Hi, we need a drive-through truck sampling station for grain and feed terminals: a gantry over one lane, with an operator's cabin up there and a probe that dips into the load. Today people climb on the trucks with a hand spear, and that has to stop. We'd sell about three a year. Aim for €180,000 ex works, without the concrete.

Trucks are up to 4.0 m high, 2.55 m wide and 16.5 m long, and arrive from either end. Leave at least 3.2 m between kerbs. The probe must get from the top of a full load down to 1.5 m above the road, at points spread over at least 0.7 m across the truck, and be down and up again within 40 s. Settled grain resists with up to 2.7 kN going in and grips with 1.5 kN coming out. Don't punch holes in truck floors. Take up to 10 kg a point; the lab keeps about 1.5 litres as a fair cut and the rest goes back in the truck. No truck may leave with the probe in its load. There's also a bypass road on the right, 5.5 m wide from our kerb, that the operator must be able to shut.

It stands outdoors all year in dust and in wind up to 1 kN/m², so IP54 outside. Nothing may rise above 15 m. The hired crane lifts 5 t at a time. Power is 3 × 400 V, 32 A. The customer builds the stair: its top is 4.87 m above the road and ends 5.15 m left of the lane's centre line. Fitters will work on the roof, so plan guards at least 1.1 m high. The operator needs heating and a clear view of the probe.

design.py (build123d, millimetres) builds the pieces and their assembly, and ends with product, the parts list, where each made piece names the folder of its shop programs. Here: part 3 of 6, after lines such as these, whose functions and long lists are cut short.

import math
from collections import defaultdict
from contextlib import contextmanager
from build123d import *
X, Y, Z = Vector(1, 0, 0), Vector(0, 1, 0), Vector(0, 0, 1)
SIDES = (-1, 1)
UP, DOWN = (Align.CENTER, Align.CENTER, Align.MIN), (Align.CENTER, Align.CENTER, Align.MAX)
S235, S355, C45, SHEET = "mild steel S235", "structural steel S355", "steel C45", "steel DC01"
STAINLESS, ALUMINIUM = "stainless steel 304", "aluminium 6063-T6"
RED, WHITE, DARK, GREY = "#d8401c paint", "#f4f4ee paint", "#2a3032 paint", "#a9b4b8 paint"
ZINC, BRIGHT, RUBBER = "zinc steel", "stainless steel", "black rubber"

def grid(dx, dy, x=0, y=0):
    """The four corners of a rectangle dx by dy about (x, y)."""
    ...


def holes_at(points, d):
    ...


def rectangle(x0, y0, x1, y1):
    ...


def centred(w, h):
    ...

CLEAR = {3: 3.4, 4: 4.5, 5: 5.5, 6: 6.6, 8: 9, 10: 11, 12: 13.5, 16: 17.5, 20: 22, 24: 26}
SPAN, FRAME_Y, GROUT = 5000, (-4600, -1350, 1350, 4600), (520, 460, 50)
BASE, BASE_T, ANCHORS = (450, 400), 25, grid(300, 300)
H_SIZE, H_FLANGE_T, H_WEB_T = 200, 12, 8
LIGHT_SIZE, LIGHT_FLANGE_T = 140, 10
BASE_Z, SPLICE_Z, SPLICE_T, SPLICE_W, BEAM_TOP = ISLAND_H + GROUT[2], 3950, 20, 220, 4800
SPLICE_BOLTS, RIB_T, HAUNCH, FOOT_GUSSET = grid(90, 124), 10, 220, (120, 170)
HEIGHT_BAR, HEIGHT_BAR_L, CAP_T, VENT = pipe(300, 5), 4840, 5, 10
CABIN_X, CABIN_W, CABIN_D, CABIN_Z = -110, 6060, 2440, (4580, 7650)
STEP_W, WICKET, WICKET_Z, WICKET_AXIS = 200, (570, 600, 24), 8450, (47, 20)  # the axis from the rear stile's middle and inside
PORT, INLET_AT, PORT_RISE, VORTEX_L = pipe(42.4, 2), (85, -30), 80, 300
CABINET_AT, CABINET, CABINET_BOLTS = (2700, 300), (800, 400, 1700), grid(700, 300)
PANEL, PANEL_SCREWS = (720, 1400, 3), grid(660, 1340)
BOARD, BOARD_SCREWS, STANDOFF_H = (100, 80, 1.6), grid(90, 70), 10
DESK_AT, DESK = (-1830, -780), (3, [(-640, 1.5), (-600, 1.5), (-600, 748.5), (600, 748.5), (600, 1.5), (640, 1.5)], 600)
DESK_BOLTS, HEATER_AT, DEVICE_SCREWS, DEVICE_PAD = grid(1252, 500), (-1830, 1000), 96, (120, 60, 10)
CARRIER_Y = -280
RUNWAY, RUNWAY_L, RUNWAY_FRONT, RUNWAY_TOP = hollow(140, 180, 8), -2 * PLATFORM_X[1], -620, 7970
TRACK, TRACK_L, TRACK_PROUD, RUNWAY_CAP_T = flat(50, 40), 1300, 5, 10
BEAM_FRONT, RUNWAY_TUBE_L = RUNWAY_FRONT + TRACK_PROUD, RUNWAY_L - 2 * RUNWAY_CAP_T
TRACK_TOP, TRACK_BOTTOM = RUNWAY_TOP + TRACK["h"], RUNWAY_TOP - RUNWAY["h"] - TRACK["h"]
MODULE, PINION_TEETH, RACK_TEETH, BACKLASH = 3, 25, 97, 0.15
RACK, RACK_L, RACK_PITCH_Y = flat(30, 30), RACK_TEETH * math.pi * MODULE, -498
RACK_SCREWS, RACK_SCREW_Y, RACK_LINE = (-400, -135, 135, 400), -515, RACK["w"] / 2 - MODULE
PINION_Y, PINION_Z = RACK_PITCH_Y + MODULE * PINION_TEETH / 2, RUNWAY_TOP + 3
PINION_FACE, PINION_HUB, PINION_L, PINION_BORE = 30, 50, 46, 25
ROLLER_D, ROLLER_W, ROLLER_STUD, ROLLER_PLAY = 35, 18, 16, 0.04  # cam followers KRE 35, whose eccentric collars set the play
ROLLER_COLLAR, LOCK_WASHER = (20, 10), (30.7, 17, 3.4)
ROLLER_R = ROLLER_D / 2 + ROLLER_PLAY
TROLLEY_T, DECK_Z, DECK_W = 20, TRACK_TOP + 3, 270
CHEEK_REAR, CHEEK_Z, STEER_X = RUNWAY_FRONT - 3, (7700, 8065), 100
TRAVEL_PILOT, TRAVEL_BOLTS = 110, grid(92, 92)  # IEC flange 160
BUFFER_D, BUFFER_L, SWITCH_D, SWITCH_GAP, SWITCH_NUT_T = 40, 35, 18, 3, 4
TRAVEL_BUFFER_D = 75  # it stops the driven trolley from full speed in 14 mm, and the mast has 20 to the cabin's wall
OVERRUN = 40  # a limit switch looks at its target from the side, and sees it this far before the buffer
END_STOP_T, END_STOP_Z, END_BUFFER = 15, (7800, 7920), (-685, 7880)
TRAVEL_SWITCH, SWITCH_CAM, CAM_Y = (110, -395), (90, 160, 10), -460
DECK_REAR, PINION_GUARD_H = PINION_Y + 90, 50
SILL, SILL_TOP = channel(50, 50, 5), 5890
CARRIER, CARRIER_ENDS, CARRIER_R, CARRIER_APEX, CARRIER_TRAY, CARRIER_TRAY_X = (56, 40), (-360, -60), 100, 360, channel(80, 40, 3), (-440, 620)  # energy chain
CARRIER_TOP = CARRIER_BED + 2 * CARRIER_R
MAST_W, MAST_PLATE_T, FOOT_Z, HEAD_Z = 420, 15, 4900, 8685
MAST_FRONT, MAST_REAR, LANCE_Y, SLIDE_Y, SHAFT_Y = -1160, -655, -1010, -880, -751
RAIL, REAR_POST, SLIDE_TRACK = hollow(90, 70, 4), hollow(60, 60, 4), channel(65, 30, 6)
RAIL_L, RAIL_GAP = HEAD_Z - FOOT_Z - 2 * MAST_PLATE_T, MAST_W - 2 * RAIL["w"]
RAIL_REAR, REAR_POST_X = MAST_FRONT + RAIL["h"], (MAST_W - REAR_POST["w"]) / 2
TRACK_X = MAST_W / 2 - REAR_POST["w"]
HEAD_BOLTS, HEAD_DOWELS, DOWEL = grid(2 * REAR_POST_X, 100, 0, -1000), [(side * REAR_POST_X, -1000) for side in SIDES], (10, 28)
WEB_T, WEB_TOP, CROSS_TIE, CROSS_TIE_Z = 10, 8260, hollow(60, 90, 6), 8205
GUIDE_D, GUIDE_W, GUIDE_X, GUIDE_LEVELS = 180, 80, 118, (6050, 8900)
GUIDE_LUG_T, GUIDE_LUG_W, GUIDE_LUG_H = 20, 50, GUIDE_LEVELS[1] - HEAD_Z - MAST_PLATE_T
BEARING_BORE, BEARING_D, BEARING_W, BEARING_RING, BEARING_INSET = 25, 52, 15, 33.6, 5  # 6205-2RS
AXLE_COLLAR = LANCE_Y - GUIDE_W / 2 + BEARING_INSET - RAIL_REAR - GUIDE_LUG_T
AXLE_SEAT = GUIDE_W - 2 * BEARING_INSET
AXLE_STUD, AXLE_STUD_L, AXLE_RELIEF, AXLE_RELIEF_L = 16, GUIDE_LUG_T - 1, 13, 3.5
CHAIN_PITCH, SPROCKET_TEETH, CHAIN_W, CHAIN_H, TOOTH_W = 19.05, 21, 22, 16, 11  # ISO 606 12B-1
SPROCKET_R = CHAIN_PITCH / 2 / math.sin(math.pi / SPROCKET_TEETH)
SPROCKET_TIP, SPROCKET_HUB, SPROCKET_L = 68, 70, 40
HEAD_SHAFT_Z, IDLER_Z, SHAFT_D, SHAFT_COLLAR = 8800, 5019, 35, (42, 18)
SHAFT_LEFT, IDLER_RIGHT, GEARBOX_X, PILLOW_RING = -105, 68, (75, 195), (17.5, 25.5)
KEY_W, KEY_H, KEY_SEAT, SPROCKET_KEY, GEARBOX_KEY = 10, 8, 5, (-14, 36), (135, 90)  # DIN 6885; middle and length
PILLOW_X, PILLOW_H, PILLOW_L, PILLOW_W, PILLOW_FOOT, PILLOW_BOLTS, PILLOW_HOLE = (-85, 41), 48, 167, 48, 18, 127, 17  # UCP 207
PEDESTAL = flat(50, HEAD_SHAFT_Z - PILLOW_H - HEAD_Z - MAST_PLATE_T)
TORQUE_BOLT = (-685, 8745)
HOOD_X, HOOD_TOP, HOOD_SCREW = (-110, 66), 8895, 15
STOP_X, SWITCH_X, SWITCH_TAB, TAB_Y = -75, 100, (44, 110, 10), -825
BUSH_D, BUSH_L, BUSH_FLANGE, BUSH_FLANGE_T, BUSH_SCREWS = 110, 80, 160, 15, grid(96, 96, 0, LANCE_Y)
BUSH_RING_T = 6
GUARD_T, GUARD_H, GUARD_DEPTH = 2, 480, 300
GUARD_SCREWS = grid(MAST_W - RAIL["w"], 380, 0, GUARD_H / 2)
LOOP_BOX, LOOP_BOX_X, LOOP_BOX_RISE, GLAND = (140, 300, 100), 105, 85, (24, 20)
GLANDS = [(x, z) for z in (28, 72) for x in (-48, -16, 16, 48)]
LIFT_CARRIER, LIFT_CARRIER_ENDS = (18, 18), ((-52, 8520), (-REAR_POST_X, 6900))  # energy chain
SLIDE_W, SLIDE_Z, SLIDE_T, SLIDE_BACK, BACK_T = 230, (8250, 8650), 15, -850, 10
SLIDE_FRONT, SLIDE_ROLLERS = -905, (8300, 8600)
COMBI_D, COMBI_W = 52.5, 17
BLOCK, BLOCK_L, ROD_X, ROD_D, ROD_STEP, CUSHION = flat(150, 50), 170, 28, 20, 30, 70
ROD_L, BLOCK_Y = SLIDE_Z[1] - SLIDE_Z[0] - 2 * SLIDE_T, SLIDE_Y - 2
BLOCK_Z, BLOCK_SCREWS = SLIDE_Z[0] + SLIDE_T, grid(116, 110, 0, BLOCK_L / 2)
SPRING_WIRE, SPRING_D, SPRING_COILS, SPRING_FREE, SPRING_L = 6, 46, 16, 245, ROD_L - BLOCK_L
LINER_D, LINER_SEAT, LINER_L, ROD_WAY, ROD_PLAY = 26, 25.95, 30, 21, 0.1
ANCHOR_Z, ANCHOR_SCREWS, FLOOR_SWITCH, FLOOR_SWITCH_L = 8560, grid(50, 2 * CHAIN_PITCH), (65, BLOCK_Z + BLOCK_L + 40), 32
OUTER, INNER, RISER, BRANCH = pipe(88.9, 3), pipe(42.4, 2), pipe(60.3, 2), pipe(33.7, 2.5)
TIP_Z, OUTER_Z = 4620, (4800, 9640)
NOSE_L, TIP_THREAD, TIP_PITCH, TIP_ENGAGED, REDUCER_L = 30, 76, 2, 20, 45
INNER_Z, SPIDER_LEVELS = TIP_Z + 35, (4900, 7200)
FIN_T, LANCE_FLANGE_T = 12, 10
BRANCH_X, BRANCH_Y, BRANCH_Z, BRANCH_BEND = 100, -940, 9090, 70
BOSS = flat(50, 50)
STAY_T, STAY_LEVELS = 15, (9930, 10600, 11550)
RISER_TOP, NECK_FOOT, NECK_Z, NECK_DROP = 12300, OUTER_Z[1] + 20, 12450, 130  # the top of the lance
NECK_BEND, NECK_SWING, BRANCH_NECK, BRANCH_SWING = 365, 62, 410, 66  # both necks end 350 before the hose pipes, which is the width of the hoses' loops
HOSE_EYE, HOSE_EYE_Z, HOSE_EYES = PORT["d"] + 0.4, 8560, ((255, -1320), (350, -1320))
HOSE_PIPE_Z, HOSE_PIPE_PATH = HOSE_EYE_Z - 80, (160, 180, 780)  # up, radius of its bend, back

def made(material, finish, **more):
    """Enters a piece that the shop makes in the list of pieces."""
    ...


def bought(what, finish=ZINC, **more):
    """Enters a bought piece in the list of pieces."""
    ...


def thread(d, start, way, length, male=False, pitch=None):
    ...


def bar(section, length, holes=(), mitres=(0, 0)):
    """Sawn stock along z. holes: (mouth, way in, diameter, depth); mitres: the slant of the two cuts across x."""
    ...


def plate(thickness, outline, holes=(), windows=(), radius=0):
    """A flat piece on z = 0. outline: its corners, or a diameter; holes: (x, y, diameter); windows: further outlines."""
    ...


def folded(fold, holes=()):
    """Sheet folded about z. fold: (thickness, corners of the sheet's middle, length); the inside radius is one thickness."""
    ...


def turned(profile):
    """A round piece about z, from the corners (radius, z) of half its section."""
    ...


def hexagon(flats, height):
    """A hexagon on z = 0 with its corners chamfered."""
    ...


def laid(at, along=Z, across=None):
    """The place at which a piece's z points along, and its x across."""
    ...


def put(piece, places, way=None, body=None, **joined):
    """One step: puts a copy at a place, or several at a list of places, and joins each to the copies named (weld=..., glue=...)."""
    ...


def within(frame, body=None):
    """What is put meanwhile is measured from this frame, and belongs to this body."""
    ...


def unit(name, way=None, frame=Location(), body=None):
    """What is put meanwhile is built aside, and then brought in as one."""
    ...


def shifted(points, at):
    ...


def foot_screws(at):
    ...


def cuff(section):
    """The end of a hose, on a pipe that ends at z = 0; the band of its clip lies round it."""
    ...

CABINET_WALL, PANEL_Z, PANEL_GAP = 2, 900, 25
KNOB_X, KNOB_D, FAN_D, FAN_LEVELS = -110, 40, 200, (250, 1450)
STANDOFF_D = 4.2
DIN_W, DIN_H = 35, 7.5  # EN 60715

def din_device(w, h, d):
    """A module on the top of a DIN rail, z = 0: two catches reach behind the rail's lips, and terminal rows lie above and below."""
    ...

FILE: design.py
@bought("main switch 32 A with extension shaft and knob, circuit breakers and RCD", "#e4e4e0 plastic", material="PC", grams=1900)
def make_breaker_row():
    reach = CABINET[1] - PANEL_GAP - PANEL[2] - DIN_H
    with BuildPart() as part:
        add(din_device(270, 90, 70))
        with Locations((KNOB_X, 0)):
            add(turned([(0, 60), (6, 60), (6, reach - 15), (KNOB_D / 2, reach - 15), (KNOB_D / 2, reach + 30), (0, reach + 30)]))
    return part.part


@bought("power supply 230 V to 24 V 10 A", "aluminium", material="PC", grams=900)
def make_power_supply():
    return din_device(70, 125, 125)


@bought("motor starter with contactor 4 kW, 24 V coil", "#55606a plastic", material="PC", grams=800)
def make_blower_starter():
    return din_device(45, 170, 100)


@bought("contactor 4 kW with mirror contact, 24 V coil", "#55606a plastic", material="PC", grams=400)
def make_barrier_contactor():
    return din_device(45, 80, 90)


@bought("PLC 24 V with digital, analogue and two encoder modules", "#3c4a52 plastic", material="PC", grams=1300)
def make_controller():
    return din_device(290, 100, 75)


@bought("two-channel safety relay 24 V", "#f2c500 plastic", material="PC", grams=250)
def make_safety_relay():
    return din_device(45, 100, 115)


@bought("inverter 400 V 2.2 kW 5.6 A with safe torque off and brake resistor", "#30363c plastic", material="PC", grams=1900)
def make_inverter():
    return din_device(100, 200, 170)


@bought("terminal row with earth terminals, 60 ways", "#9aa0a4 plastic", material="PA6", grams=700)
def make_terminal_row():
    return din_device(400, 60, 45)


@made("FR4", "green plastic")
def make_brake_board():
    """Switches the two brakes and the gate valve for the PLC, lets their coils drop out fast, and reports the brakes' outputs back."""
    return plate(BOARD[2], centred(*BOARD[:2]), holes_at(BOARD_SCREWS, 3.2))


@bought("STANDOFF M3x10")
def make_standoff():
    return ring(STANDOFF_D, 3, STANDOFF_H)


DESK_H, DESK_D = DESK[1][2][1] + DESK[0] / 2, DESK[2]
CONSOLE_X, DESK_STOP_X, APRON_H = -100, 350, 90


@made(SHEET, GREY)
def make_desk():
    """y is up, and z runs from front to back."""
    feet = [((x, DESK[0] / 2, DESK_D / 2 + y), Y, CLEAR[8]) for x, y in DESK_BOLTS]
    return folded(DESK, feet + [((x, DESK_H - DESK[0] / 2, DESK_D / 2), Y, CLEAR[6]) for at in (CONSOLE_X, DESK_STOP_X) for x, _ in foot_screws((at, 0))])


@made(SHEET, GREY)
def make_desk_apron():
    """Braces the desk's legs; its corners clear the folds."""
    half, top = DESK[1][3][0] - DESK[0] / 2, DESK_H - DESK[0]
    return plate(DESK[0], [(-half, top - APRON_H), (half, top - APRON_H), (half, top - 6), (half - 6, top), (6 - half, top), (-half, top - 6)])


def device_foot():
    with BuildPart() as part:
        Box(DEVICE_PAD[0], 30, 4, align=UP)
        with GridLocations(DEVICE_SCREWS, 0, 2, 1):
            Hole(CLEAR[6] / 2)
    return part.part


@made(S235, RED)
def make_device_pad():
    return plate(DEVICE_PAD[2], centred(*DEVICE_PAD[:2]), holes_at(foot_screws((0, 0)), 6), radius=3)


@made(S235, GREY, folder="device_pad")
def make_backing_pad():
    """The same pad behind a sheet that is too thin for a thread."""
    return make_device_pad()


@bought("emergency stop button, two contacts, in a box IP66", "#f2c500 plastic", material="PC", grams=220)
def make_stop_button():
    with BuildPart() as part:
        add(device_foot())
        Box(70, 70, 55, align=UP)
        add(turned([(0, 55), (11, 55), (11, 70), (20, 70), (20, 78), (14, 84), (0, 85)]))
    return part.part


@bought("mains inlet CEE 400 V 32 A, IP67, with isolator", GREY, material="PA6", grams=900)
def make_mains_inlet():
    """The site's supply is plugged in from below."""
    with BuildPart() as part:
        add(device_foot())
        Box(80, 160, 90, align=UP)
        with Locations(Plane((0, 80, 48), z_dir=Y)):
            Cylinder(36, 70, align=UP)
    return part.part


@bought("through-beam light barrier head, IP67, 24 V", DARK, material="PC", grams=150)
def make_light_barrier():
    with BuildPart() as part:
        add(device_foot())
        Box(50, 30, 50, align=UP)
        Cylinder(9, 54, align=UP)
    return part.part


@bought("safety laser scanner for barriers, range 10 m, IP65, 24 V", DARK, material="PC", grams=550)
def make_boom_scanner():
    """Watches the road under a boom."""
    with BuildPart() as part:
        add(device_foot())
        Box(80, 90, 70, align=UP)
        Cylinder(32, 110, align=UP)
    return part.part


@bought("coded gate switch with two safe contacts and a lock-out key, IP67, 24 V", DARK, material="PA6", grams=380)
def make_wicket_switch():
    """The shut leaf lies against its side. Who goes on the roof takes its key along."""
    with BuildPart() as part:
        add(device_foot())
        Box(70, 2 * WICKET_AXIS[0] - WICKET[2], 40, align=UP)
    return part.part


def carrier_end(w, h):
    """The last link of an energy chain that is w by h, along x; the chain's underside clears the screws' heads."""
    with BuildPart() as part:
        add(device_foot())
        Box(60, w + 4, CARRIER_LIFT + h + 2, align=UP)
        with Locations((0, 0, CARRIER_LIFT)):
            Box(60, w, h, align=UP, mode=Mode.SUBTRACT)
    return part.part


CARRIER_LIFT = 11


# Each of these comes with half of its chain, whose links are drawn as a cable
@bought("energy chain 40 x 56, R100, 1.2 m, with end brackets", "black plastic", material="PA6", grams=450)
def make_carrier_end():
    return carrier_end(*CARRIER)


@bought("energy chain 18 x 18, R60, 2.0 m, with end brackets", "black plastic", material="PA6", grams=160)
def make_lift_carrier_end():
    return carrier_end(*LIFT_CARRIER)


@bought("dome camera IP66, 24 V", DARK, material="PC", grams=450)
def make_camera():
    with BuildPart() as part:
        add(device_foot())
        Cylinder(38, 75, align=UP)
        fillet(part.edges().sort_by(Axis.Z)[-1], 34)
    return part.part


@bought("operator panel 24 V with screen, joystick and mode switch", DARK, material="PC", grams=3200)
def make_console():
    with BuildPart() as part:
        add(device_foot())
        with BuildSketch(Plane.YZ.offset(-180)):
            Polygon((-200, 0), (-15, 0), (-15, 40), (-150, 220), (-200, 220), align=None)
        extrude(amount=360, dir=X)
        with Locations((0, 70)):
            Box(70, 130, 40, align=UP)
            Cylinder(12, 130, align=UP)
    return part.part


@bought("convector heater 230 V 2000 W with thermostat and thermal cut-out", WHITE, material=SHEET, grams=5200)
def make_heater():
    with BuildPart() as part:
        add(device_foot())
        Box(60, 30, 120, align=UP)
        with Locations((0, 0, 120)):
            Box(740, 90, 400, align=UP)
    return part.part


# ---------------------------------------------------------------- runway

@made(S355, RED)
def make_runway():
    top, y = RUNWAY["h"] / 2, RACK_SCREW_Y - BEAM_FRONT - RUNWAY["w"] / 2
    drains = [((25, -top, z), Y, VENT, RUNWAY["wall"] + 1) for z in (25, RUNWAY_TUBE_L - 25)]
    return bar(RUNWAY, RUNWAY_TUBE_L, drains + [((y, top, RUNWAY_TUBE_L / 2 + x), -Y, 8, RUNWAY["wall"] + 1) for x in RACK_SCREWS])


@made(S355, RED)
def make_runway_cap():
    return plate(RUNWAY_CAP_T, centred(RUNWAY["w"], RUNWAY["h"]), radius=RUNWAY["r"])


@made(S355, RED)
def make_runway_track():
    """It stands proud of the beam's front; its running face, toward +y, is milled after welding."""
    return bar(TRACK, TRACK_L)


@made(S235, RED)
def make_carrier_tray():
    """The traverse's energy chain lies in it."""
    return bar(CARRIER_TRAY, CARRIER_TRAY_X[1] - CARRIER_TRAY_X[0])


@made(C45, ZINC)
def make_rack():
    """Along z, teeth toward +x; a gap lies at the middle."""
    pitch, lean, line = math.pi * MODULE, math.tan(math.radians(20)), RACK_LINE
    root, tip = pitch / 4 + BACKLASH / 2 - 1.25 * MODULE * lean, pitch / 4 + BACKLASH / 2 + MODULE * lean
    x = line + RACK_SCREW_Y - RACK_PITCH_Y
    with BuildPart() as part:
        add(bar(RACK, RACK_L, [((x, RACK["h"] / 2, RACK_L / 2 + z), -Y, CLEAR[8], RACK["h"]) for z in RACK_SCREWS]))
        with BuildSketch(Plane.XZ):
            with Locations(*[(line, (k + 0.5) * pitch) for k in range(RACK_TEETH)]):
                Polygon((-1.25 * MODULE, -root), (MODULE, -tip), (MODULE, tip), (-1.25 * MODULE, root), align=None)
        extrude(amount=RACK["h"], both=True, mode=Mode.SUBTRACT)
    return part.part


@made(S355, RED)
def make_end_stop():
    """Carries a buffer; x is the product's y, y its z."""
    return plate(END_STOP_T, rectangle(END_BUFFER[0] - 40, END_STOP_Z[0], BEAM_FRONT, END_STOP_Z[1]), [(*END_BUFFER, 12)])


@made(S235, RED)
def make_switch_cam():
    """A limit switch of the traverse runs over it."""
    return plate(SWITCH_CAM[2], centred(*SWITCH_CAM[:2]), radius=5)


def buffer(d, length, stud, stud_l):
    return turned([(0, -stud_l), (stud / 2, -stud_l), (stud / 2, 0), (d / 2, 0), (d / 2, length - 5), (d / 2 - 5, length), (0, length)])


@bought("rubber buffer 40 x 35 with M8 stud", RUBBER, material="rubber", grams=45, threads=[thread(8, (0, 0, 0), -Z, 10, male=True)])
def make_buffer():
    return buffer(BUFFER_D, BUFFER_L, 8, 10)


@bought("rubber buffer 75 x 35, 900 N/mm, with M12 stud", RUBBER, material="rubber", grams=280, threads=[thread(12, (0, 0, 0), -Z, END_STOP_T, male=True)])
def make_travel_buffer():
    return buffer(TRAVEL_BUFFER_D, BUFFER_L, 12, END_STOP_T)


@bought("inductive proximity switch M18x1, factor 1, range 8, IP67, 24 V, with M12 plug", "chrome", material="brass C360", grams=70, threads=[thread(SWITCH_D, (0, 0, 0), -Z, 50, male=True, pitch=1)])
def make_proximity_switch():
    r = SWITCH_D / 2
    return turned([(0, -62), (6, -62), (6, -50), (r, -50), (r, -0.6), (r - 0.6, 0), (0, 0)])


@bought("short inductive proximity switch M18x1, factor 1, range 5, IP67, 24 V, with chain-grade lead", "chrome", material="brass C360", grams=50, threads=[thread(SWITCH_D, (0, 0, 0), -Z, FLOOR_SWITCH_L, male=True, pitch=1)])
def make_floor_switch():
    r = SWITCH_D / 2
    return turned([(0, -FLOOR_SWITCH_L), (r, -FLOOR_SWITCH_L), (r, -0.6), (r - 0.6, 0), (0, 0)])


@bought("sensor lock nut M18x1", "chrome", material="brass C360", grams=8, threads=[thread(SWITCH_D, (0, 0, 0), Z, SWITCH_NUT_T, pitch=1)])
def make_switch_nut():
    with BuildPart() as part:
        add(hexagon(24, SWITCH_NUT_T))
        Hole(SWITCH_D / 2)
    return part.part


# ---------------------------------------------------------------- guide frame and trolley

@made(S355, WHITE)
def make_guide_rail():
    return bar(RAIL, RAIL_L, [((0, -RAIL["h"] / 2, z), Y, 4, RAIL["wall"] + 1) for z in sorted({z for _, z in GUARD_SCREWS})])


@made(S355, WHITE)
def make_rear_post():
    return bar(REAR_POST, RAIL_L)


@made(S355, WHITE)
def make_slide_track():
    return bar(SLIDE_TRACK, RAIL_L)


@made(S355, WHITE)
def make_mast_tie():
    return bar(REAR_POST, SLIDE_Y - REAR_POST["h"] / 2 - RAIL_REAR)


@made(S355, WHITE)
def make_top_bar():
    return bar(RAIL, RAIL_GAP)


@made(S355, WHITE)
def make_cross_tie():
    length = MAST_W - 2 * WEB_T
    return bar(CROSS_TIE, length, [((CROSS_TIE["w"] / 2, 0, length / 2 + LOOP_BOX_X + side * (LOOP_BOX[0] / 2 + 10)), -X, 6, CROSS_TIE["wall"] + 1) for side in SIDES])


@made(S355, WHITE)
def make_head_plate():
    """It is unbolted to lift the slide out of its tracks."""
    with BuildPart() as part:
        with BuildSketch() as sketch:
            Polygon(*rectangle(-MAST_W / 2, MAST_FRONT, MAST_W / 2, MAST_REAR), align=None)
            fillet(sketch.vertices(), RAIL["r"])
            with Locations((0, LANCE_Y)):
                Circle(OUTER["d"] / 2 + 5, mode=Mode.SUBTRACT)
            with Locations((21, -953)):  # the lance's flange and air branch pass here
                RectangleRounded(206, 100, 8, mode=Mode.SUBTRACT)
            with Locations((0, SHAFT_Y)):
                RectangleRounded(CHAIN_W + 8, 2 * SPROCKET_R + CHAIN_H + 12, 8, mode=Mode.SUBTRACT)
            for spots, d in (([(STOP_X, BLOCK_Y)], 8), (HEAD_BOLTS, CLEAR[12]), (HEAD_DOWELS, DOWEL[0])):
                with Locations(*spots):
                    Circle(d / 2, mode=Mode.SUBTRACT)
        extrude(amount=MAST_PLATE_T)
    return part.part


@made(S355, WHITE)
def make_head_flange():
    """Ties the four uprights, and leaves the tracks open."""
    half, rear = MAST_W / 2, SLIDE_Y + REAR_POST["h"] / 2
    outline = [(-half, MAST_FRONT), (half, MAST_FRONT), (half, rear), (TRACK_X, rear), (TRACK_X, RAIL_REAR), (-TRACK_X, RAIL_REAR), (-TRACK_X, rear), (-half, rear)]
    return plate(MAST_PLATE_T, outline, holes_at(HEAD_BOLTS, 12) + holes_at(HEAD_DOWELS, DOWEL[0]), radius=RAIL["r"])


@made(S355, WHITE)
def make_foot_plate():
    jacks = [(x, SHAFT_Y + side * PILLOW_BOLTS / 2) for x in PILLOW_X for side in SIDES]
    holes = [(0, LANCE_Y, BUSH_D + 0.4), (STOP_X, BLOCK_Y, 8), *holes_at(BUSH_SCREWS, 8), *holes_at(jacks, CLEAR[16])]
    return plate(MAST_PLATE_T, rectangle(-MAST_W / 2, MAST_FRONT, MAST_W / 2, MAST_REAR), holes, radius=RAIL["r"])


@made(S355, WHITE)
def make_switch_tab():
    """Holds a limit switch of the lift behind the slide."""
    w, h, thickness = SWITCH_TAB
    return plate(thickness, rectangle(-w / 2, 0, w / 2, h), [(0, BUFFER_L + OVERRUN, SWITCH_D)])


@made(S355, WHITE)
def make_trolley_web():
    """x is the product's y, y its z."""
    return plate(WEB_T, rectangle(SLIDE_Y + REAR_POST["h"] / 2, CHEEK_Z[0], CHEEK_REAR - TROLLEY_T, WEB_TOP))


@made(S355, WHITE)
def make_trolley_cheek():
    """Takes a carrying roller and, under the runway, a counter-roller; y is the product's z."""
    half = (MAST_W - DECK_W) / 4
    return plate(TROLLEY_T, rectangle(-half, CHEEK_Z[0], half, CHEEK_Z[1]), holes_at([(0, TRACK_TOP + ROLLER_R), (0, TRACK_BOTTOM - ROLLER_R)], ROLLER_COLLAR[0]))


TRAVEL_SWITCHES = [(side * TRAVEL_SWITCH[0], TRAVEL_SWITCH[1]) for side in SIDES]
STEER_ROLLERS = grid(2 * STEER_X, TRACK["w"] + 2 * ROLLER_R, 0, RUNWAY_FRONT + TRACK["w"] / 2)
SILL_ROLLERS = [(0, -CABIN_D / 2 - ROLLER_R), *[(side * 80, -CABIN_D / 2 + SILL["w"] + ROLLER_R) for side in SIDES]]


@made(S355, WHITE)
def make_trolley_deck():
    holes = [(0, PINION_Y, TRAVEL_PILOT + 0.4), *[(x, PINION_Y + y, 8) for x, y in TRAVEL_BOLTS], *holes_at(STEER_ROLLERS, ROLLER_COLLAR[0]), *holes_at(TRAVEL_SWITCHES, SWITCH_D)]
    return plate(TROLLEY_T, rectangle(-DECK_W / 2, -665, DECK_W / 2, DECK_REAR), holes, radius=5)


PINION_GUARD = (3, [(x * (DECK_W + 3) / 2, y) for x, y in ((-1, RACK_PITCH_Y + 10), (-1, DECK_REAR + 1.5), (1, DECK_REAR + 1.5), (1, RACK_PITCH_Y + 10))], PINION_GUARD_H)


@made(S235, WHITE)
def make_pinion_guard():
    """Goes round the pinion up to the rack on both sides."""
    return folded(PINION_GUARD)

@made(S355, WHITE)
def make_carrier_arm():
    """Takes the moving end of the traverse's energy chain along; x is the product's y, y its z."""
    deck, half = DECK_Z + TROLLEY_T, DEVICE_PAD[1] / 2
    return plate(WEB_T, [(DECK_REAR - 28, deck), (DECK_REAR, deck), (CARRIER_Y + half, CARRIER_TOP - 15), (CARRIER_Y + half, CARRIER_TOP), (CARRIER_Y - half, CARRIER_TOP)])


@made(S355, WHITE)
def make_sill_bracket():
    half = RAIL_GAP / 2
    return plate(MAST_PLATE_T, [(-half, -1100), (-half, -1175), (-30, -1265), (30, -1265), (half, -1175), (half, -1100)], holes_at(SILL_ROLLERS, ROLLER_COLLAR[0]))


@bought("cam follower KRE 35 PP with eccentric collar, sealed", "steel", material="bearing steel 100Cr6", grams=170, threads=[thread(ROLLER_STUD, (0, 0, -14), -Z, 18.5, male=True, pitch=1.5)])
def make_track_roller():
    stud, r, collar = ROLLER_STUD / 2, ROLLER_D / 2, ROLLER_COLLAR[0] / 2  # one solid, whose ring doesn't turn and whose collar is centred
    return turned([(0, -32.5), (stud - 0.8, -32.5), (stud, -31.7), (stud, -ROLLER_COLLAR[1]), (collar, -ROLLER_COLLAR[1]), (collar, 0), (13.5, 0), (13.5, 0.8), (r - 0.6, 0.8), (r, 1.4), (r, ROLLER_W), (r - 0.6, ROLLER_W + 0.6), (0, ROLLER_W + 0.6)])


@bought("wedge-lock washer pair M16", material=C45, grams=13)
def make_lock_washer():
    return ring(*LOCK_WASHER)


@made(S355, WHITE)
def make_pedestal():
    """Raises a bearing of the head shaft; the hood is screwed to its ends."""
    bolts = [((0, PEDESTAL["h"] / 2, (PILLOW_L + side * PILLOW_BOLTS) / 2), -Y, 16, PEDESTAL["h"]) for side in SIDES]
    return bar(PEDESTAL, PILLOW_L, bolts + [((side * HOOD_SCREW, 0, (1 - side) * PILLOW_L / 2), Z * side, 6, 16) for side in SIDES])


HOOD_FOOT, HOOD_HALF = HEAD_Z + MAST_PLATE_T + 4, (PILLOW_L + GUARD_T) / 2
HOOD = (GUARD_T, [(0, HOOD_TOP), (HOOD_HALF, HOOD_TOP), (HOOD_HALF, HOOD_FOOT)], HOOD_X[1] - HOOD_X[0])
HOOD_SCREWS = [(x + side * HOOD_SCREW, side, HEAD_SHAFT_Z - PILLOW_H - PEDESTAL["h"] / 2) for x in PILLOW_X for side in SIDES]


@made(SHEET, DARK)
def make_hood_half():
    """Two cover the head sprocket, which a hand on the bridge could reach; y is the product's z."""
    return folded(HOOD, [((HOOD_HALF, z, x - HOOD_X[0]), X, CLEAR[6]) for x, side, z in HOOD_SCREWS if side > 0])


@made(SHEET, DARK)
def make_hood_end():
    return plate(GUARD_T, rectangle(SHAFT_Y - HOOD_HALF, HOOD_FOOT, SHAFT_Y + HOOD_HALF, HOOD_TOP), radius=1.5 * GUARD_T)


@made(S355, WHITE)
def make_torque_tab():
    """Takes the lift gear's reaction; x is the product's y, y its z."""
    y, z = TORQUE_BOLT
    return plate(WEB_T, [(y - 40, HEAD_Z + MAST_PLATE_T), (y + 25, HEAD_Z + MAST_PLATE_T), (y + 25, z + 22), (y - 22, z + 22)], [(y, z, CLEAR[12])])


@made(S235, RED)
def make_hose_eye():
    """Carries both hose pipes."""
    (left, y), (right, _), rim = *HOSE_EYES, HOSE_EYE / 2 + 15
    root = (MAST_W / 2 - RAIL["w"], MAST_W / 2)
    outline = [(root[0], MAST_FRONT), (root[0], y + rim), (left - rim, y - rim), (right + rim, y - rim), (right + rim, y + rim), (root[1], MAST_FRONT)]
    return plate(WEB_T, outline, holes_at(HOSE_EYES, HOSE_EYE), radius=RAIL["r"])


@made(STAINLESS, RED)
def make_hose_pipe():
    """A hose loop is clipped to its foot; it leads over the trolley to the hose that goes into the roof."""
    rise, bend, run = HOSE_PIPE_PATH
    with BuildPart() as part:
        with BuildLine(Plane.YZ) as path:
            FilletPolyline((0, 0), (0, rise + bend), (bend + run, rise + bend), radius=bend)
        with BuildSketch():
            Circle(PORT["d"] / 2)
            Circle(PORT["d"] / 2 - PORT["wall"], mode=Mode.SUBTRACT)
        sweep(path=path.wire())
    return part.part


FOOT_GUARD = (GUARD_T, [(x * (MAST_W + GUARD_T + 1) / 2, y - GUARD_T / 2) for x, y in ((-1, GUARD_DEPTH), (-1, 0), (1, 0), (1, GUARD_DEPTH))], GUARD_H)


@made(SHEET, DARK)
def make_foot_guard():
    return folded(FOOT_GUARD, [((x, -GUARD_T / 2, z), Y, CLEAR[4]) for x, z in GUARD_SCREWS])


BUSH_R = OUTER["d"] / 2 + 1
BUSH_OUTSIDE = [(BUSH_D / 2 - 1, -BUSH_L), (BUSH_D / 2, 1 - BUSH_L), (BUSH_D / 2, 0), (BUSH_FLANGE / 2, 0), (BUSH_FLANGE / 2, BUSH_FLANGE_T)]
BUSH_INSIDE = [(BUSH_R + 2, -BUSH_L), (BUSH_R, 4 - BUSH_L), (BUSH_R, BUSH_FLANGE_T - 4), (BUSH_R + 2, BUSH_FLANGE_T)]


@made("HDPE", "white plastic")
def make_guide_bush():
    """Guides and wipes the lance."""
    with BuildPart() as part:
        add(turned(BUSH_OUTSIDE + BUSH_INSIDE[::-1]))
        with Locations(*[(x, y - LANCE_Y) for x, y in BUSH_SCREWS]):
            Hole(CLEAR[8] / 2)
    return part.part


@made(STAINLESS, BRIGHT)
def make_bush_ring():
    """Spreads the screws' load on the bush."""
    return plate(BUSH_RING_T, BUSH_FLANGE, [(0, 0, 2 * BUSH_R + 10), *[(x, y - LANCE_Y, CLEAR[8]) for x, y in BUSH_SCREWS]])


# ---------------------------------------------------------------- guide rollers

@made(S355, WHITE)
def make_guide_lug():
    with BuildPart() as part:
        with BuildSketch():
            Circle(GUIDE_LUG_W / 2)
            Rectangle(GUIDE_LUG_W, GUIDE_LUG_H, align=(Align.CENTER, Align.MAX))
            Circle(AXLE_STUD / 2, mode=Mode.SUBTRACT)
        extrude(amount=GUIDE_LUG_T)
    return part.part


GROOVE_R = OUTER["d"] / 2 + 0.6
BEARING_SEAT = BEARING_D - 0.09
GUIDE_BORE = [(BEARING_SEAT / 2 + 1, 0), (BEARING_SEAT / 2, 1), (BEARING_SEAT / 2, BEARING_INSET + BEARING_W), (BEARING_D / 2 - 4, BEARING_INSET + BEARING_W)]


@made("acetal (POM)", "white plastic")
def make_guide_roller():
    with BuildPart() as part:
        with BuildSketch(Plane.XZ):
            Polygon(*GUIDE_BORE[::-1], (GUIDE_D / 2, 0), (GUIDE_D / 2, GUIDE_W), *[(r, GUIDE_W - z) for r, z in GUIDE_BORE], align=None)
            with Locations((GUIDE_X, GUIDE_W / 2)):
                Circle(GROOVE_R, mode=Mode.SUBTRACT)
        revolve(axis=Axis.Z)
    return part.part


AXLE_GROOVE = (23.9, 1.3)  # DIN 471, 25 x 1.2
AXLE_BAR = {"type": "hex", "af": 27}
AXLE_END = AXLE_COLLAR + AXLE_SEAT + 5
AXLE_PROFILE = [(0, -AXLE_STUD_L), (AXLE_STUD / 2 - 1.5, -AXLE_STUD_L), (AXLE_STUD / 2, 1.5 - AXLE_STUD_L), (AXLE_STUD / 2, -AXLE_RELIEF_L),
                (AXLE_RELIEF / 2, -AXLE_RELIEF_L), (AXLE_RELIEF / 2, 0), (16, 0), (16, AXLE_COLLAR), (BEARING_BORE / 2, AXLE_COLLAR),
                (BEARING_BORE / 2, AXLE_COLLAR + AXLE_SEAT), (AXLE_GROOVE[0] / 2, AXLE_COLLAR + AXLE_SEAT), (AXLE_GROOVE[0] / 2, AXLE_COLLAR + AXLE_SEAT + AXLE_GROOVE[1]),
                (BEARING_BORE / 2, AXLE_COLLAR + AXLE_SEAT + AXLE_GROOVE[1]), (BEARING_BORE / 2, AXLE_END - 0.8), (BEARING_BORE / 2 - 0.8, AXLE_END), (0, AXLE_END)]


@made(STAINLESS, BRIGHT, threads=[thread(AXLE_STUD, (0, 0, -AXLE_RELIEF_L), -Z, AXLE_STUD_L - AXLE_RELIEF_L, male=True)])
def make_guide_axle():
    """A spanner has 20 mm on its hexagon, between lug and roller."""
    with BuildPart() as part:
        add(turned(AXLE_PROFILE))
        with BuildSketch():
            RegularPolygon(AXLE_BAR["af"] / 2, 6, major_radius=False)
        extrude(amount=AXLE_END, both=True, mode=Mode.INTERSECT)
    return part.part


def ring(outside, inside, length):
    return turned(rectangle(inside / 2, 0, outside / 2, length))


@bought("sealed ball bearing 6205-2RS", "steel", material="bearing steel 100Cr6", grams=35)
def make_bearing_inner():
    return ring(BEARING_RING, BEARING_BORE, BEARING_W)


@bought("sealed ball bearing 6205-2RS", "steel", material="bearing steel 100Cr6", grams=95)
def make_bearing_outer():
    return ring(BEARING_D, BEARING_RING + 0.1, BEARING_W)


@bought("circlip DIN 471 25 x 1.2", "blackened steel", material="spring steel", grams=2, flexible=True)
def make_circlip():
    with BuildPart() as part:
        add(ring(30, AXLE_GROOVE[0], 1.2))
        with Locations((14, 0)):
            Box(10, 4, 4, mode=Mode.SUBTRACT)
    return part.part


# ---------------------------------------------------------------- drives

def keyway(w, reach, length):
    """The room of a keyway in a hub, along z, toward +x."""
    with BuildPart() as part:
        Box(reach, w, length, align=(Align.MIN, Align.CENTER, Align.MIN))
    return part.part


def key(w, h, length):
    """A parallel key with round ends, along z, standing on x = 0."""
    with BuildPart() as part:
        with BuildSketch(Plane.YZ):
            SlotOverall(length, w, rotation=90)
        extrude(amount=h)
    return part.part


SHAFT_TAP = 24


def shaft_profile(right):
    r, collar, start = SHAFT_D / 2, SHAFT_COLLAR[0] / 2, TOOTH_W / 2
    return [(0, SHAFT_LEFT), (r - 1, SHAFT_LEFT), (r, SHAFT_LEFT + 1), (r, start), (collar, start), (collar, start + SHAFT_COLLAR[1]), (r, start + SHAFT_COLLAR[1]), (r, right - 1), (r - 1, right), (0, right)]


def sprocket_shaft(right, keys):
    with BuildPart() as part:
        add(turned(shaft_profile(right)))
        for middle, length in keys:
            with Locations((SHAFT_D / 2 - KEY_SEAT, 0, middle)):
                add(key(KEY_W, KEY_H, length), mode=Mode.SUBTRACT)
    return part.part


@made(C45, ZINC)
def make_head_shaft():
    with BuildPart() as part:
        add(sprocket_shaft(GEARBOX_X[1], [SPROCKET_KEY, GEARBOX_KEY]))
        with Locations((0, 0, GEARBOX_X[1])):
            Hole(12 / 2, SHAFT_TAP)
    return part.part


@made(C45, ZINC)
def make_idler_shaft():
    return sprocket_shaft(IDLER_RIGHT, [SPROCKET_KEY])


@bought("parallel key DIN 6885 A 10 x 8 x 36", "steel", material=C45, grams=21)
def make_sprocket_key():
    return key(KEY_W, KEY_H, SPROCKET_KEY[1])


@bought("parallel key DIN 6885 A 10 x 8 x 90", "steel", material=C45, grams=55)
def make_gearbox_key():
    return key(KEY_W, KEY_H, GEARBOX_KEY[1])


KEY_TOP, SPROCKET_SCREW_Z = SHAFT_D / 2 - KEY_SEAT + KEY_H, -20


@bought("sprocket 12B-1, 21 teeth, hardened, bore 35 H7 with keyway", "blackened steel", material=C45, grams=1650, threads=[thread(8, (SPROCKET_HUB / 2, 0, SPROCKET_SCREW_Z), -X, 14)])
def make_sprocket():
    with BuildPart() as part:
        with BuildSketch(Plane.XY.offset(-TOOTH_W / 2)):
            Circle(SPROCKET_TIP)
            with PolarLocations(SPROCKET_R, SPROCKET_TEETH):
                Circle(6.1, mode=Mode.SUBTRACT)
                Polygon((-2.6, -5.5), (6, -9.6), (6, 9.6), (-2.6, 5.5), align=None, mode=Mode.SUBTRACT)
        extrude(amount=TOOTH_W)
        with Locations((0, 0, TOOTH_W / 2 - SPROCKET_L)):
            Cylinder(SPROCKET_HUB / 2, SPROCKET_L, align=UP)
            add(keyway(KEY_W, KEY_TOP + 0.3, SPROCKET_L), mode=Mode.SUBTRACT)
        Hole(SHAFT_D / 2)
        with Locations(Plane((0, 0, SPROCKET_SCREW_Z), z_dir=X)):
            Cylinder(4, SPROCKET_HUB, align=UP, mode=Mode.SUBTRACT)
    return part.part


LIFT_CHAIN = "roller chain 12B-1, 418 links, with K1 attachment links"


@bought(LIFT_CHAIN, "blackened steel", material=C45, grams=9200)
def make_lift_chain():
    """In the plane z = 0, from the idler along +x."""  # the links are one band
    span = HEAD_SHAFT_Z - IDLER_Z
    with BuildPart() as part:
        with BuildSketch():
            with Locations((span / 2, 0)):
                SlotCenterToCenter(span, 2 * SPROCKET_R + CHAIN_H)
                SlotCenterToCenter(span, 2 * SPROCKET_R - CHAIN_H, mode=Mode.SUBTRACT)
        extrude(amount=CHAIN_W / 2, both=True)
        with BuildSketch():  # room for the teeth
            with Locations((span / 2, 0)):
                SlotCenterToCenter(span, 2 * (SPROCKET_TIP + 0.15))
        extrude(amount=TOOTH_W / 2 + 2, both=True, mode=Mode.SUBTRACT)
    return part.part


STRAND = SHAFT_Y - SPROCKET_R - SLIDE_BACK - BACK_T


@bought(LIFT_CHAIN, "blackened steel", material=C45, grams=250, threads=[thread(6, (x, y, 0), Z, 8) for x, y in ANCHOR_SCREWS])
def make_chain_anchor():
    """The attachment links that are screwed to the slide."""
    with BuildPart() as part:
        Box(66, 3 * CHAIN_PITCH, 8, align=UP)
        Box(CHAIN_W + 8, 3 * CHAIN_PITCH, STRAND + CHAIN_H / 2, align=UP)
        with Locations((0, 0, STRAND - CHAIN_H / 2 - 0.05)):
            Box(CHAIN_W + 0.1, 3 * CHAIN_PITCH, 2 * CHAIN_H, align=UP, mode=Mode.SUBTRACT)
        with Locations(*ANCHOR_SCREWS):
            Hole(3)
    return part.part


PILLOW, RING_SCREW_Z = "pillow block ball bearing UCP 207, sealed", 20


@bought(PILLOW, "#28508c paint", material="cast iron", grams=1350)
def make_pillow_block():
    """About z, its foot toward -x."""
    with BuildPart() as part:
        with Locations((-PILLOW_H, 0)):
            Box(PILLOW_FOOT, PILLOW_L, PILLOW_W, align=(Align.MIN, Align.CENTER, Align.CENTER))
        Cylinder(45, 30)
        Hole(23.55)
        with Locations(*[Plane((-PILLOW_H, side * PILLOW_BOLTS / 2, 0), z_dir=X) for side in SIDES]):
            Cylinder(PILLOW_HOLE / 2, PILLOW_FOOT, align=UP, mode=Mode.SUBTRACT)
    return part.part


@bought(PILLOW, "steel", material="bearing steel 100Cr6", grams=250, threads=[thread(6, (23.5, 0, RING_SCREW_Z), -X, 6)])
def make_pillow_ring():
    with BuildPart() as part:
        add(turned(rectangle(SHAFT_D / 2, -PILLOW_RING[0], 23.5, PILLOW_RING[1])))
        with Locations(Plane((0, 0, RING_SCREW_Z), z_dir=X)):
            Cylinder(3, SHAFT_D, align=UP, mode=Mode.SUBTRACT)
    return part.part


def brake_motor(d, length):
    """A finned motor along z, with terminal box toward +x, then the cowl over brake and fan, then the encoder."""
    with BuildPart() as part:
        with BuildSketch():
            Circle(0.43 * d)
            with PolarLocations(0.44 * d, 12):
                Rectangle(0.1 * d, 5)
        extrude(amount=0.55 * length)
        with Locations((0, 0, 0.55 * length)):
            Cylinder(d / 2, 0.33 * length, align=UP)
        fillet(part.edges().filter_by(GeomType.CIRCLE).sort_by(Axis.Z)[-1], 12)
        Cylinder(29, length, align=UP)
        with Locations((0.5 * d, 0, 0.28 * length)):
            Box(70, 100, 110)
    return part.part


LIFT_MOTOR = "bevel geared motor 1.5 kW 400 V, 38:1, 24 V spring brake 20 Nm, encoder, hollow shaft 35, IP55"
GEARBOX_W, HOLLOW_NOSE = GEARBOX_X[1] - GEARBOX_X[0], GEARBOX_X[0] - PILLOW_X[1] - PILLOW_RING[1]
TORQUE_HOLE = (TORQUE_BOLT[1] - HEAD_SHAFT_Z, SHAFT_Y - TORQUE_BOLT[0], GEARBOX_W)


@bought(LIFT_MOTOR, DARK, material="cast iron", grams=37000, threads=[thread(12, TORQUE_HOLE, -Z, 22)])
def make_lift_gearmotor():
    """About the hollow shaft, z; +x is up, and the motor points along -y."""
    with BuildPart() as part:
        with BuildSketch():
            with Locations((3, -25)):
                RectangleRounded(176, 200, 30)
        extrude(amount=GEARBOX_W)
        Hole(25.05)
        with Locations(TORQUE_HOLE):
            Hole(6, 25)
        with Locations(laid((12, -125, GEARBOX_W / 2), -Y, X) * Rot(Z=-90)):
            add(brake_motor(176, 440))
    return part.part


@bought(LIFT_MOTOR, "steel", material=C45, grams=1000)
def make_lift_output():
    with BuildPart() as part:
        with Locations((0, 0, -HOLLOW_NOSE)):
            add(ring(50, SHAFT_D, GEARBOX_W + HOLLOW_NOSE + 1))
            add(keyway(KEY_W, KEY_TOP + 0.3, GEARBOX_W + HOLLOW_NOSE + 1), mode=Mode.SUBTRACT)
    return part.part


@made(S235, ZINC)
def make_end_washer():
    return plate(6, 48, [(0, 0, CLEAR[12])])


TRAVEL_MOTOR = "helical geared motor 0.75 kW 400 V, 18:1, 24 V spring brake 10 Nm, encoder, flange 160, IP55"
TRAVEL_SHAFT_L, PINION_KEY, PINION_KEY_TOP, PINION_SCREW_Z = DECK_Z + TROLLEY_T - PINION_Z, (8, 7, 40), PINION_BORE / 2 + 3, 38


@bought(TRAVEL_MOTOR, DARK, material="cast iron", grams=22500)
def make_travel_gearmotor():
    with BuildPart() as part:
        Cylinder(80, 10, align=UP)
        Cylinder(TRAVEL_PILOT / 2, 3.5, align=DOWN)
        Cylinder(50, 50, align=UP)
        with Locations((0, 0, 50)):
            Cylinder(56, 110, align=UP)
        with Locations(*TRAVEL_BOLTS):
            Hole(CLEAR[8] / 2, 10)
        Hole(17.55, 40)
        with Locations(Pos(Z=160) * Rot(Z=90)):
            add(brake_motor(156, 370))
    return part.part


@bought(TRAVEL_MOTOR, "steel", material=C45, grams=500)
def make_travel_output():
    r, end = PINION_BORE / 2, -TRAVEL_SHAFT_L
    with BuildPart() as part:
        add(turned([(0, end), (r - 1, end), (r, end + 1), (r, end + PINION_L), (17.5, end + PINION_L), (17.5, 39.9), (0, 39.9)]))
        with Locations((PINION_KEY_TOP - PINION_KEY[1], 0, end + PINION_L / 2)):
            add(key(*PINION_KEY))
    return part.part


def involute_teeth(module, teeth, backlash):
    """The outline of a spur gear with a tooth on +x."""
    pitch = module * teeth / 2
    base, tip, root = pitch * math.cos(math.radians(20)), pitch + module, pitch - 1.25 * module
    involute = lambda r: math.sqrt(max((r / base) ** 2 - 1, 0)) - math.acos(min(base / r, 1))
    half = lambda r: (math.pi * module / 2 - backlash) / (2 * pitch) + involute(pitch) - involute(r)
    polar = lambda r, a: (r * math.cos(a), r * math.sin(a))
    radii = (base, (base + tip) / 2, tip)
    with BuildSketch() as sketch:
        with BuildLine():
            for k in range(teeth):
                a, step = 2 * math.pi * k / teeth, 2 * math.pi / teeth
                for side in SIDES:
                    Line(polar(root, a + side * half(base)), polar(base, a + side * half(base)))
                    ThreePointArc(*[polar(r, a + side * half(r)) for r in radii])
                ThreePointArc(polar(tip, a - half(tip)), polar(tip, a), polar(tip, a + half(tip)))
                ThreePointArc(polar(root, a + half(base)), polar(root, a + step / 2), polar(root, a + step - half(base)))
        make_face()
    return sketch.sketch


@made(C45, ZINC)
def make_pinion():
    with BuildPart() as part:
        extrude(involute_teeth(MODULE, PINION_TEETH, BACKLASH), PINION_FACE, dir=Z)
        Cylinder(PINION_HUB / 2, PINION_L, align=UP)
        Hole(PINION_BORE / 2)
        add(keyway(PINION_KEY[0], PINION_KEY_TOP + 0.3, PINION_L), mode=Mode.SUBTRACT)
        with Locations(Plane((0, 0, PINION_SCREW_Z), z_dir=X)):
            Cylinder(3, PINION_HUB, align=UP, mode=Mode.SUBTRACT)
    return part.part


@bought("junction box 140 x 300 x 100, IP66, with 48 terminals and 16 cable glands", GREY, material="aluminium A380", grams=3600)
def make_junction_box():
    """About its lugs. The glands stand on its top and its foot, so the lid comes off."""
    w, h, d = LOOP_BOX
    with BuildPart() as part:
        with BuildSketch():
            with Locations((0, LOOP_BOX_RISE)):
                RectangleRounded(w, h, 8)
        extrude(amount=d)
        with Locations(*[Plane((x, LOOP_BOX_RISE, z), z_dir=Y) for x, z in GLANDS]):
            Cylinder(GLAND[0] / 2, h + 2 * GLAND[1])
        Box(w + 40, 30, 4, align=UP)
        with GridLocations(w + 20, 0, 2, 1):
            Hole(CLEAR[6] / 2)
    return part.part


# ---------------------------------------------------------------- slide

@made(S355, ZINC)
def make_slide_back():
    """y is the product's z."""
    (x, z), _ = LIFT_CARRIER_ENDS
    holes = [(*FLOOR_SWITCH, SWITCH_D), *holes_at(shifted(ANCHOR_SCREWS, (0, ANCHOR_Z)), CLEAR[6]), *[(x, z + side * DEVICE_SCREWS / 2, 6) for side in SIDES]]
    return plate(BACK_T, rectangle(-SLIDE_W / 2, SLIDE_Z[0], SLIDE_W / 2, SLIDE_Z[1]), holes, radius=3)


@made(S355, ZINC)
def make_slide_side():
    """x is the product's y, y its z."""
    return plate(SLIDE_T, rectangle(SLIDE_FRONT, SLIDE_Z[0], SLIDE_BACK, SLIDE_Z[1]), [(SLIDE_Y, z, ROLLER_STUD) for z in SLIDE_ROLLERS])


@made(S355, ZINC)
def make_slide_shelf():
    half = SLIDE_W / 2 - SLIDE_T
    return plate(SLIDE_T, rectangle(-half, SLIDE_FRONT, half, SLIDE_BACK), [(side * ROD_X, BLOCK_Y, CLEAR[10]) for side in SIDES])


@bought("combined track roller 52.5 with adjustable side roller and M16 stud", "steel", material="bearing steel 100Cr6", grams=420, threads=[thread(ROLLER_STUD, (0, 0, -14), -Z, 14, male=True, pitch=1.5)])
def make_slide_roller():
    stud, r, top = ROLLER_STUD / 2, COMBI_D / 2, TRACK_X - SLIDE_TRACK["wall"] - SLIDE_W / 2 - 0.1
    with BuildPart() as part:  # one solid, whose rollers don't turn
        add(turned([(0, -28), (stud - 0.8, -28), (stud, -27.2), (stud, 0), (15, 0), (15, 7), (r, 7), (r, 6 + COMBI_W), (r - 1, 7 + COMBI_W), (0, 7 + COMBI_W)]))
        with Locations(Plane((0, 0, top - 12), z_dir=X)):
            Cylinder(12, 14)
    return part.part


ROD_R = (ROD_D - ROD_PLAY) / 2
ROD_PROFILE = [(0, 0), (ROD_R - 1, 0), (ROD_R, 1), (ROD_R, BLOCK_L + CUSHION), (ROD_STEP / 2, BLOCK_L + CUSHION), (ROD_STEP / 2, ROD_L - 1), (ROD_STEP / 2 - 1, ROD_L), (0, ROD_L)]
ROD_TAP = 18


@made(STAINLESS, BRIGHT)
def make_cushion_rod():
    """Its step ends the travel of the floor spring."""
    with BuildPart() as part:
        add(turned(ROD_PROFILE))
        with Locations((0, 0, 0), (0, 0, ROD_L)):
            Hole(10 / 2, ROD_TAP)
    return part.part


@made("aluminium 6061-T6", "aluminium")
def make_lance_block():
    with BuildPart() as part:
        add(bar(BLOCK, BLOCK_L, [((x, -BLOCK["h"] / 2, z), Y, 10, BLOCK["h"]) for x, z in BLOCK_SCREWS]))
        with GridLocations(2 * ROD_X, 0, 2, 1):
            Hole(ROD_WAY / 2)
        with Locations((0, 0, 0), (0, 0, BLOCK_L)):
            with GridLocations(2 * ROD_X, 0, 2, 1):
                Hole(LINER_SEAT / 2, LINER_L)
    return part.part


@bought("sintered bronze bush 20 x 26 x 30", "bronze", material="sintered bronze", grams=45)
def make_block_bush():
    return ring(LINER_D, ROD_D, LINER_L)


@made("spring steel", ZINC)
def make_floor_spring():
    return ring(SPRING_D, SPRING_D - 2 * SPRING_WIRE, SPRING_L)


# ---------------------------------------------------------------- lance

OUTER_L, BORE_R = OUTER_Z[1] - OUTER_Z[0], OUTER["d"] / 2 - OUTER["wall"]


@made(STAINLESS, BRIGHT)
def make_outer_tube():
    """Air comes in at the branch and goes down inside; two small holes near the tip relieve it."""
    relief = [((side * OUTER["d"] / 2, 0, 40), -X * side, 8, 2 * OUTER["wall"]) for side in SIDES]
    return bar(OUTER, OUTER_L, [((0, OUTER["d"] / 2, BRANCH_Z - OUTER_Z[0]), -Y, BOSS_BORE, 4 * OUTER["wall"]), *relief])


@made(STAINLESS, BRIGHT)
def make_inner_tube():
    return bar(INNER, NECK_FOOT - INNER_Z)


@made(STAINLESS, BRIGHT)
def make_spider():
    """Centres the inner tube and lets the air by."""
    with BuildPart() as part:
        with BuildSketch():
            Circle(BORE_R - 0.3)
            with PolarLocations(BORE_R + 8, 3):
                Circle(24, mode=Mode.SUBTRACT)
            Circle(INNER["d"] / 2 + 0.1, mode=Mode.SUBTRACT)
        extrude(amount=3)
    return part.part


REDUCER_PROFILE = [(INNER["d"] / 2 + 0.1, -10), (BORE_R - 1.1, -10), (BORE_R - 0.1, -9), (BORE_R - 0.1, 0), (OUTER["d"] / 2, 0), (OUTER["d"] / 2, 8), (RISER["d"] / 2, REDUCER_L),
                   (INNER["d"] / 2 + 0.1, REDUCER_L)]


@made(STAINLESS, BRIGHT)
def make_reducer():
    """Shuts the air ring, couples the inner tube to the neck tube, and leads the lance back in between the upper rollers."""
    return turned(REDUCER_PROFILE)


NOSE_PROFILE = [(33, -NOSE_L - TIP_ENGAGED), (TIP_THREAD / 2 - 1.5, -NOSE_L - TIP_ENGAGED), (TIP_THREAD / 2, 1.5 - NOSE_L - TIP_ENGAGED), (TIP_THREAD / 2, -NOSE_L - 4), (TIP_THREAD / 2 - 1.5, -NOSE_L - 4),
                (TIP_THREAD / 2 - 1.5, -NOSE_L), (OUTER["d"] / 2, -NOSE_L), (OUTER["d"] / 2, 0), (BORE_R - 0.1, 0), (BORE_R - 0.1, 9), (BORE_R - 1.1, 10), (33, 10)]


@made(STAINLESS, BRIGHT, threads=[thread(TIP_THREAD, (0, 0, -NOSE_L - 4), -Z, TIP_ENGAGED - 4, male=True, pitch=TIP_PITCH)])
def make_tip_socket():
    return turned(NOSE_PROFILE)


TIP_L, MOUTH = OUTER_Z[0] - NOSE_L - TIP_Z, 36
TIP_PROFILE = [(MOUTH / 2, 0), (MOUTH / 2 + 0.8, 0), (26, 15), (OUTER["d"] / 2, TIP_L - 45), (OUTER["d"] / 2, TIP_L), (TIP_THREAD / 2, TIP_L), (TIP_THREAD / 2, TIP_L - 28), (33, TIP_L - 28), (33, TIP_L - 45), (27, 35), (MOUTH / 2, 18)]
SPANNER_HOLE = (X * OUTER["d"] / 2 + Z * (TIP_L - 37), -X, 8, 6)


@made("stainless steel 420", BRIGHT, threads=[thread(TIP_THREAD, (0, 0, TIP_L), -Z, TIP_ENGAGED + 2, pitch=TIP_PITCH)])
def make_probe_tip():
    """A bevelled coring tip; the air turns round inside it. A pin spanner takes it off."""
    mouth, way, d, depth = SPANNER_HOLE
    with BuildPart() as part:
        add(turned(TIP_PROFILE))
        with Locations(Plane(mouth, z_dir=way)):
            Cylinder(d / 2, depth, align=UP, mode=Mode.SUBTRACT)
    return part.part


FLANGE_Y = BLOCK_Y - BLOCK["h"] / 2 - LANCE_FLANGE_T


@made(STAINLESS, BRIGHT)
def make_lance_fin():
    return plate(FIN_T, rectangle(0, 0, FLANGE_Y - LANCE_Y - OUTER["d"] / 2, BLOCK_L))


@made(STAINLESS, BRIGHT)
def make_lance_flange():
    return plate(LANCE_FLANGE_T, rectangle(-BLOCK["w"] / 2, 0, BLOCK["w"] / 2, BLOCK_L), holes_at(BLOCK_SCREWS, CLEAR[10]), radius=5)


BOSS_L, BOSS_BORE, COPE_R = BRANCH_Y - LANCE_Y + 30, 25, OUTER["d"] / 2 + 0.05


@made(STAINLESS, BRIGHT)
def make_branch_boss():
    """An elbow that is coped to the outer tube and narrow enough to pass between the rollers; z runs from the lance's axis."""
    with BuildPart() as part:
        with Locations((0, 0, 30)):
            Box(BOSS["w"], BOSS["h"], BOSS_L - 30, align=UP)
        with Locations(Plane.XZ):
            Cylinder(COPE_R, BOSS["h"], mode=Mode.SUBTRACT)
        with Locations(Plane((0, 0, BOSS_L - 15), z_dir=-Z), Plane((0, 0, BRANCH_Y - LANCE_Y), z_dir=X)):
            Cylinder(BOSS_BORE / 2, BOSS_L, align=UP, mode=Mode.SUBTRACT)
            Cone(0, BOSS_BORE / 2, 0.3 * BOSS_BORE, align=DOWN, mode=Mode.SUBTRACT)
    return part.part


def bent_tube(section, lead, bend, rise, neck, swing):
    """Along +x and round a bend if it has a lead, up, over a half circle that is swung from +x toward -y, and down."""
    top, out = Vector(lead + bend, 0, rise), (X * neck).rotate(Axis.Z, -swing)
    with BuildPart() as part:
        with BuildLine() as path:
            if bend:
                Line((0, 0, 0), (lead, 0, 0))
                TangentArc((lead, 0, 0), (top.X, 0, bend), tangent=X)
            Line((top.X, 0, bend), top)
            ThreePointArc(top, top + out + Z * neck, top + 2 * out)
            Line(top + 2 * out, top + 2 * out - Z * NECK_DROP)
        with BuildSketch(Plane.YZ if bend else Plane.XY):
            Circle(section["d"] / 2)
            Circle(section["d"] / 2 - section["wall"], mode=Mode.SUBTRACT)
        sweep(path=path.wire())
    return part.part


NECK_PATH = (0, 0, NECK_Z - NECK_FOOT, NECK_BEND, 0)
BRANCH_PATH = (BRANCH_X - BOSS["w"] / 2 - BRANCH_BEND, BRANCH_BEND, NECK_Z - BRANCH_Z, BRANCH_NECK, BRANCH_SWING)
NECK_END = Vector(0, LANCE_Y, NECK_Z - NECK_DROP) + (X * 2 * NECK_BEND).rotate(Axis.Z, -NECK_SWING)
BRANCH_END = Vector(BRANCH_X, BRANCH_Y, NECK_Z - NECK_DROP) + (X * 2 * BRANCH_NECK).rotate(Axis.Z, -BRANCH_SWING)


@made(STAINLESS, BRIGHT)
def make_neck_tube():
    """Carries the sample on from the inner tube, at the same bore."""
    return bent_tube(INNER, *NECK_PATH)


@made(STAINLESS, BRIGHT)
def make_riser():
    """A sleeve round the neck tube: it bears the wind and the pull of the hoses."""
    return bar(RISER, RISER_TOP - OUTER_Z[1] - REDUCER_L)


@made(STAINLESS, BRIGHT)
def make_riser_cap():
    return plate(3, RISER["d"], [(0, 0, INNER["d"] + 0.4)])


@made(STAINLESS, BRIGHT)
def make_air_branch():
    return bent_tube(BRANCH, *BRANCH_PATH)


@bought("reducing hose cuff with worm clip, hose 42 on pipe 33.7", RUBBER, material="PVC", grams=110)
def make_branch_cuff():
    return cuff(BRANCH)


@made(STAINLESS, DARK)
def make_pipe_stay():
    """Reaches round behind the rollers, from the riser's axis to the air branch."""
    y = BRANCH_Y - LANCE_Y
    with BuildPart() as part:
        with BuildSketch():
            Polygon((-14, 0), (14, 0), (14, y - 13), (BRANCH_X, y - 13), (BRANCH_X, y + 13), (-14, y + 13), align=None)
            Circle(RISER["d"] / 2 + 0.1, mode=Mode.SUBTRACT)
            with Locations((BRANCH_X, y)):
                Circle(BRANCH["d"] / 2 + 0.1, mode=Mode.SUBTRACT)
        extrude(amount=STAY_T)
    return part.part


# ---------------------------------------------------------------- building the portal
# Frames, cabin, railings and mast are welded and painted in the shop; welds between them are made on site and touched up

def weld_h(name, size, flange_t):
    """An H section along z, its web in the plane y = 0."""
    web = put(f"{name} web", Pos())
    return [web, *[put(f"{name} flange", Pos(side * (size - flange_t) / 2, 0, 0), X * side * 100, weld=web) for side in SIDES]]


def light_beam(name, start, along, size=LIGHT_SIZE):
    with unit(name.lower(), Z * 300, laid(start, along, Z)):
        return weld_h(name, size, LIGHT_FLANGE_T)


def outward(side):
    """About a post, with x pointing away from the lane."""
    return Pos(side * SPAN / 2, 0, 0) * Rot(Z=90 - 90 * side)


def weld_ribs(place, members):
    """Two stiffeners across an H section, in its own frame."""
    for side in SIDES:
        put("Rib", place * Rot(Z=90 - 90 * side) * Pos(0, H_WEB_T / 2, 0), Y * side * 200, weld=members)


def weld_post():
    with within(Pos(Z=BASE_Z + BASE_T)):
        members = weld_h("Post", H_SIZE, H_FLANGE_T)
    base = put("Base plate", Pos(Z=BASE_Z), -Z * 100, weld=members)
    for side, flange in zip(SIDES, members[1:]):
        put("Foot gusset", laid((side * H_SIZE / 2, side * RIB_T / 2, BASE_Z + BASE_T), -Y * side, X * side), X * side * 200, weld=[base, flange])
    put("Splice plate", Pos(Z=SPLICE_Z - SPLICE_T), Z * 100, weld=members)
    return [*members, base]
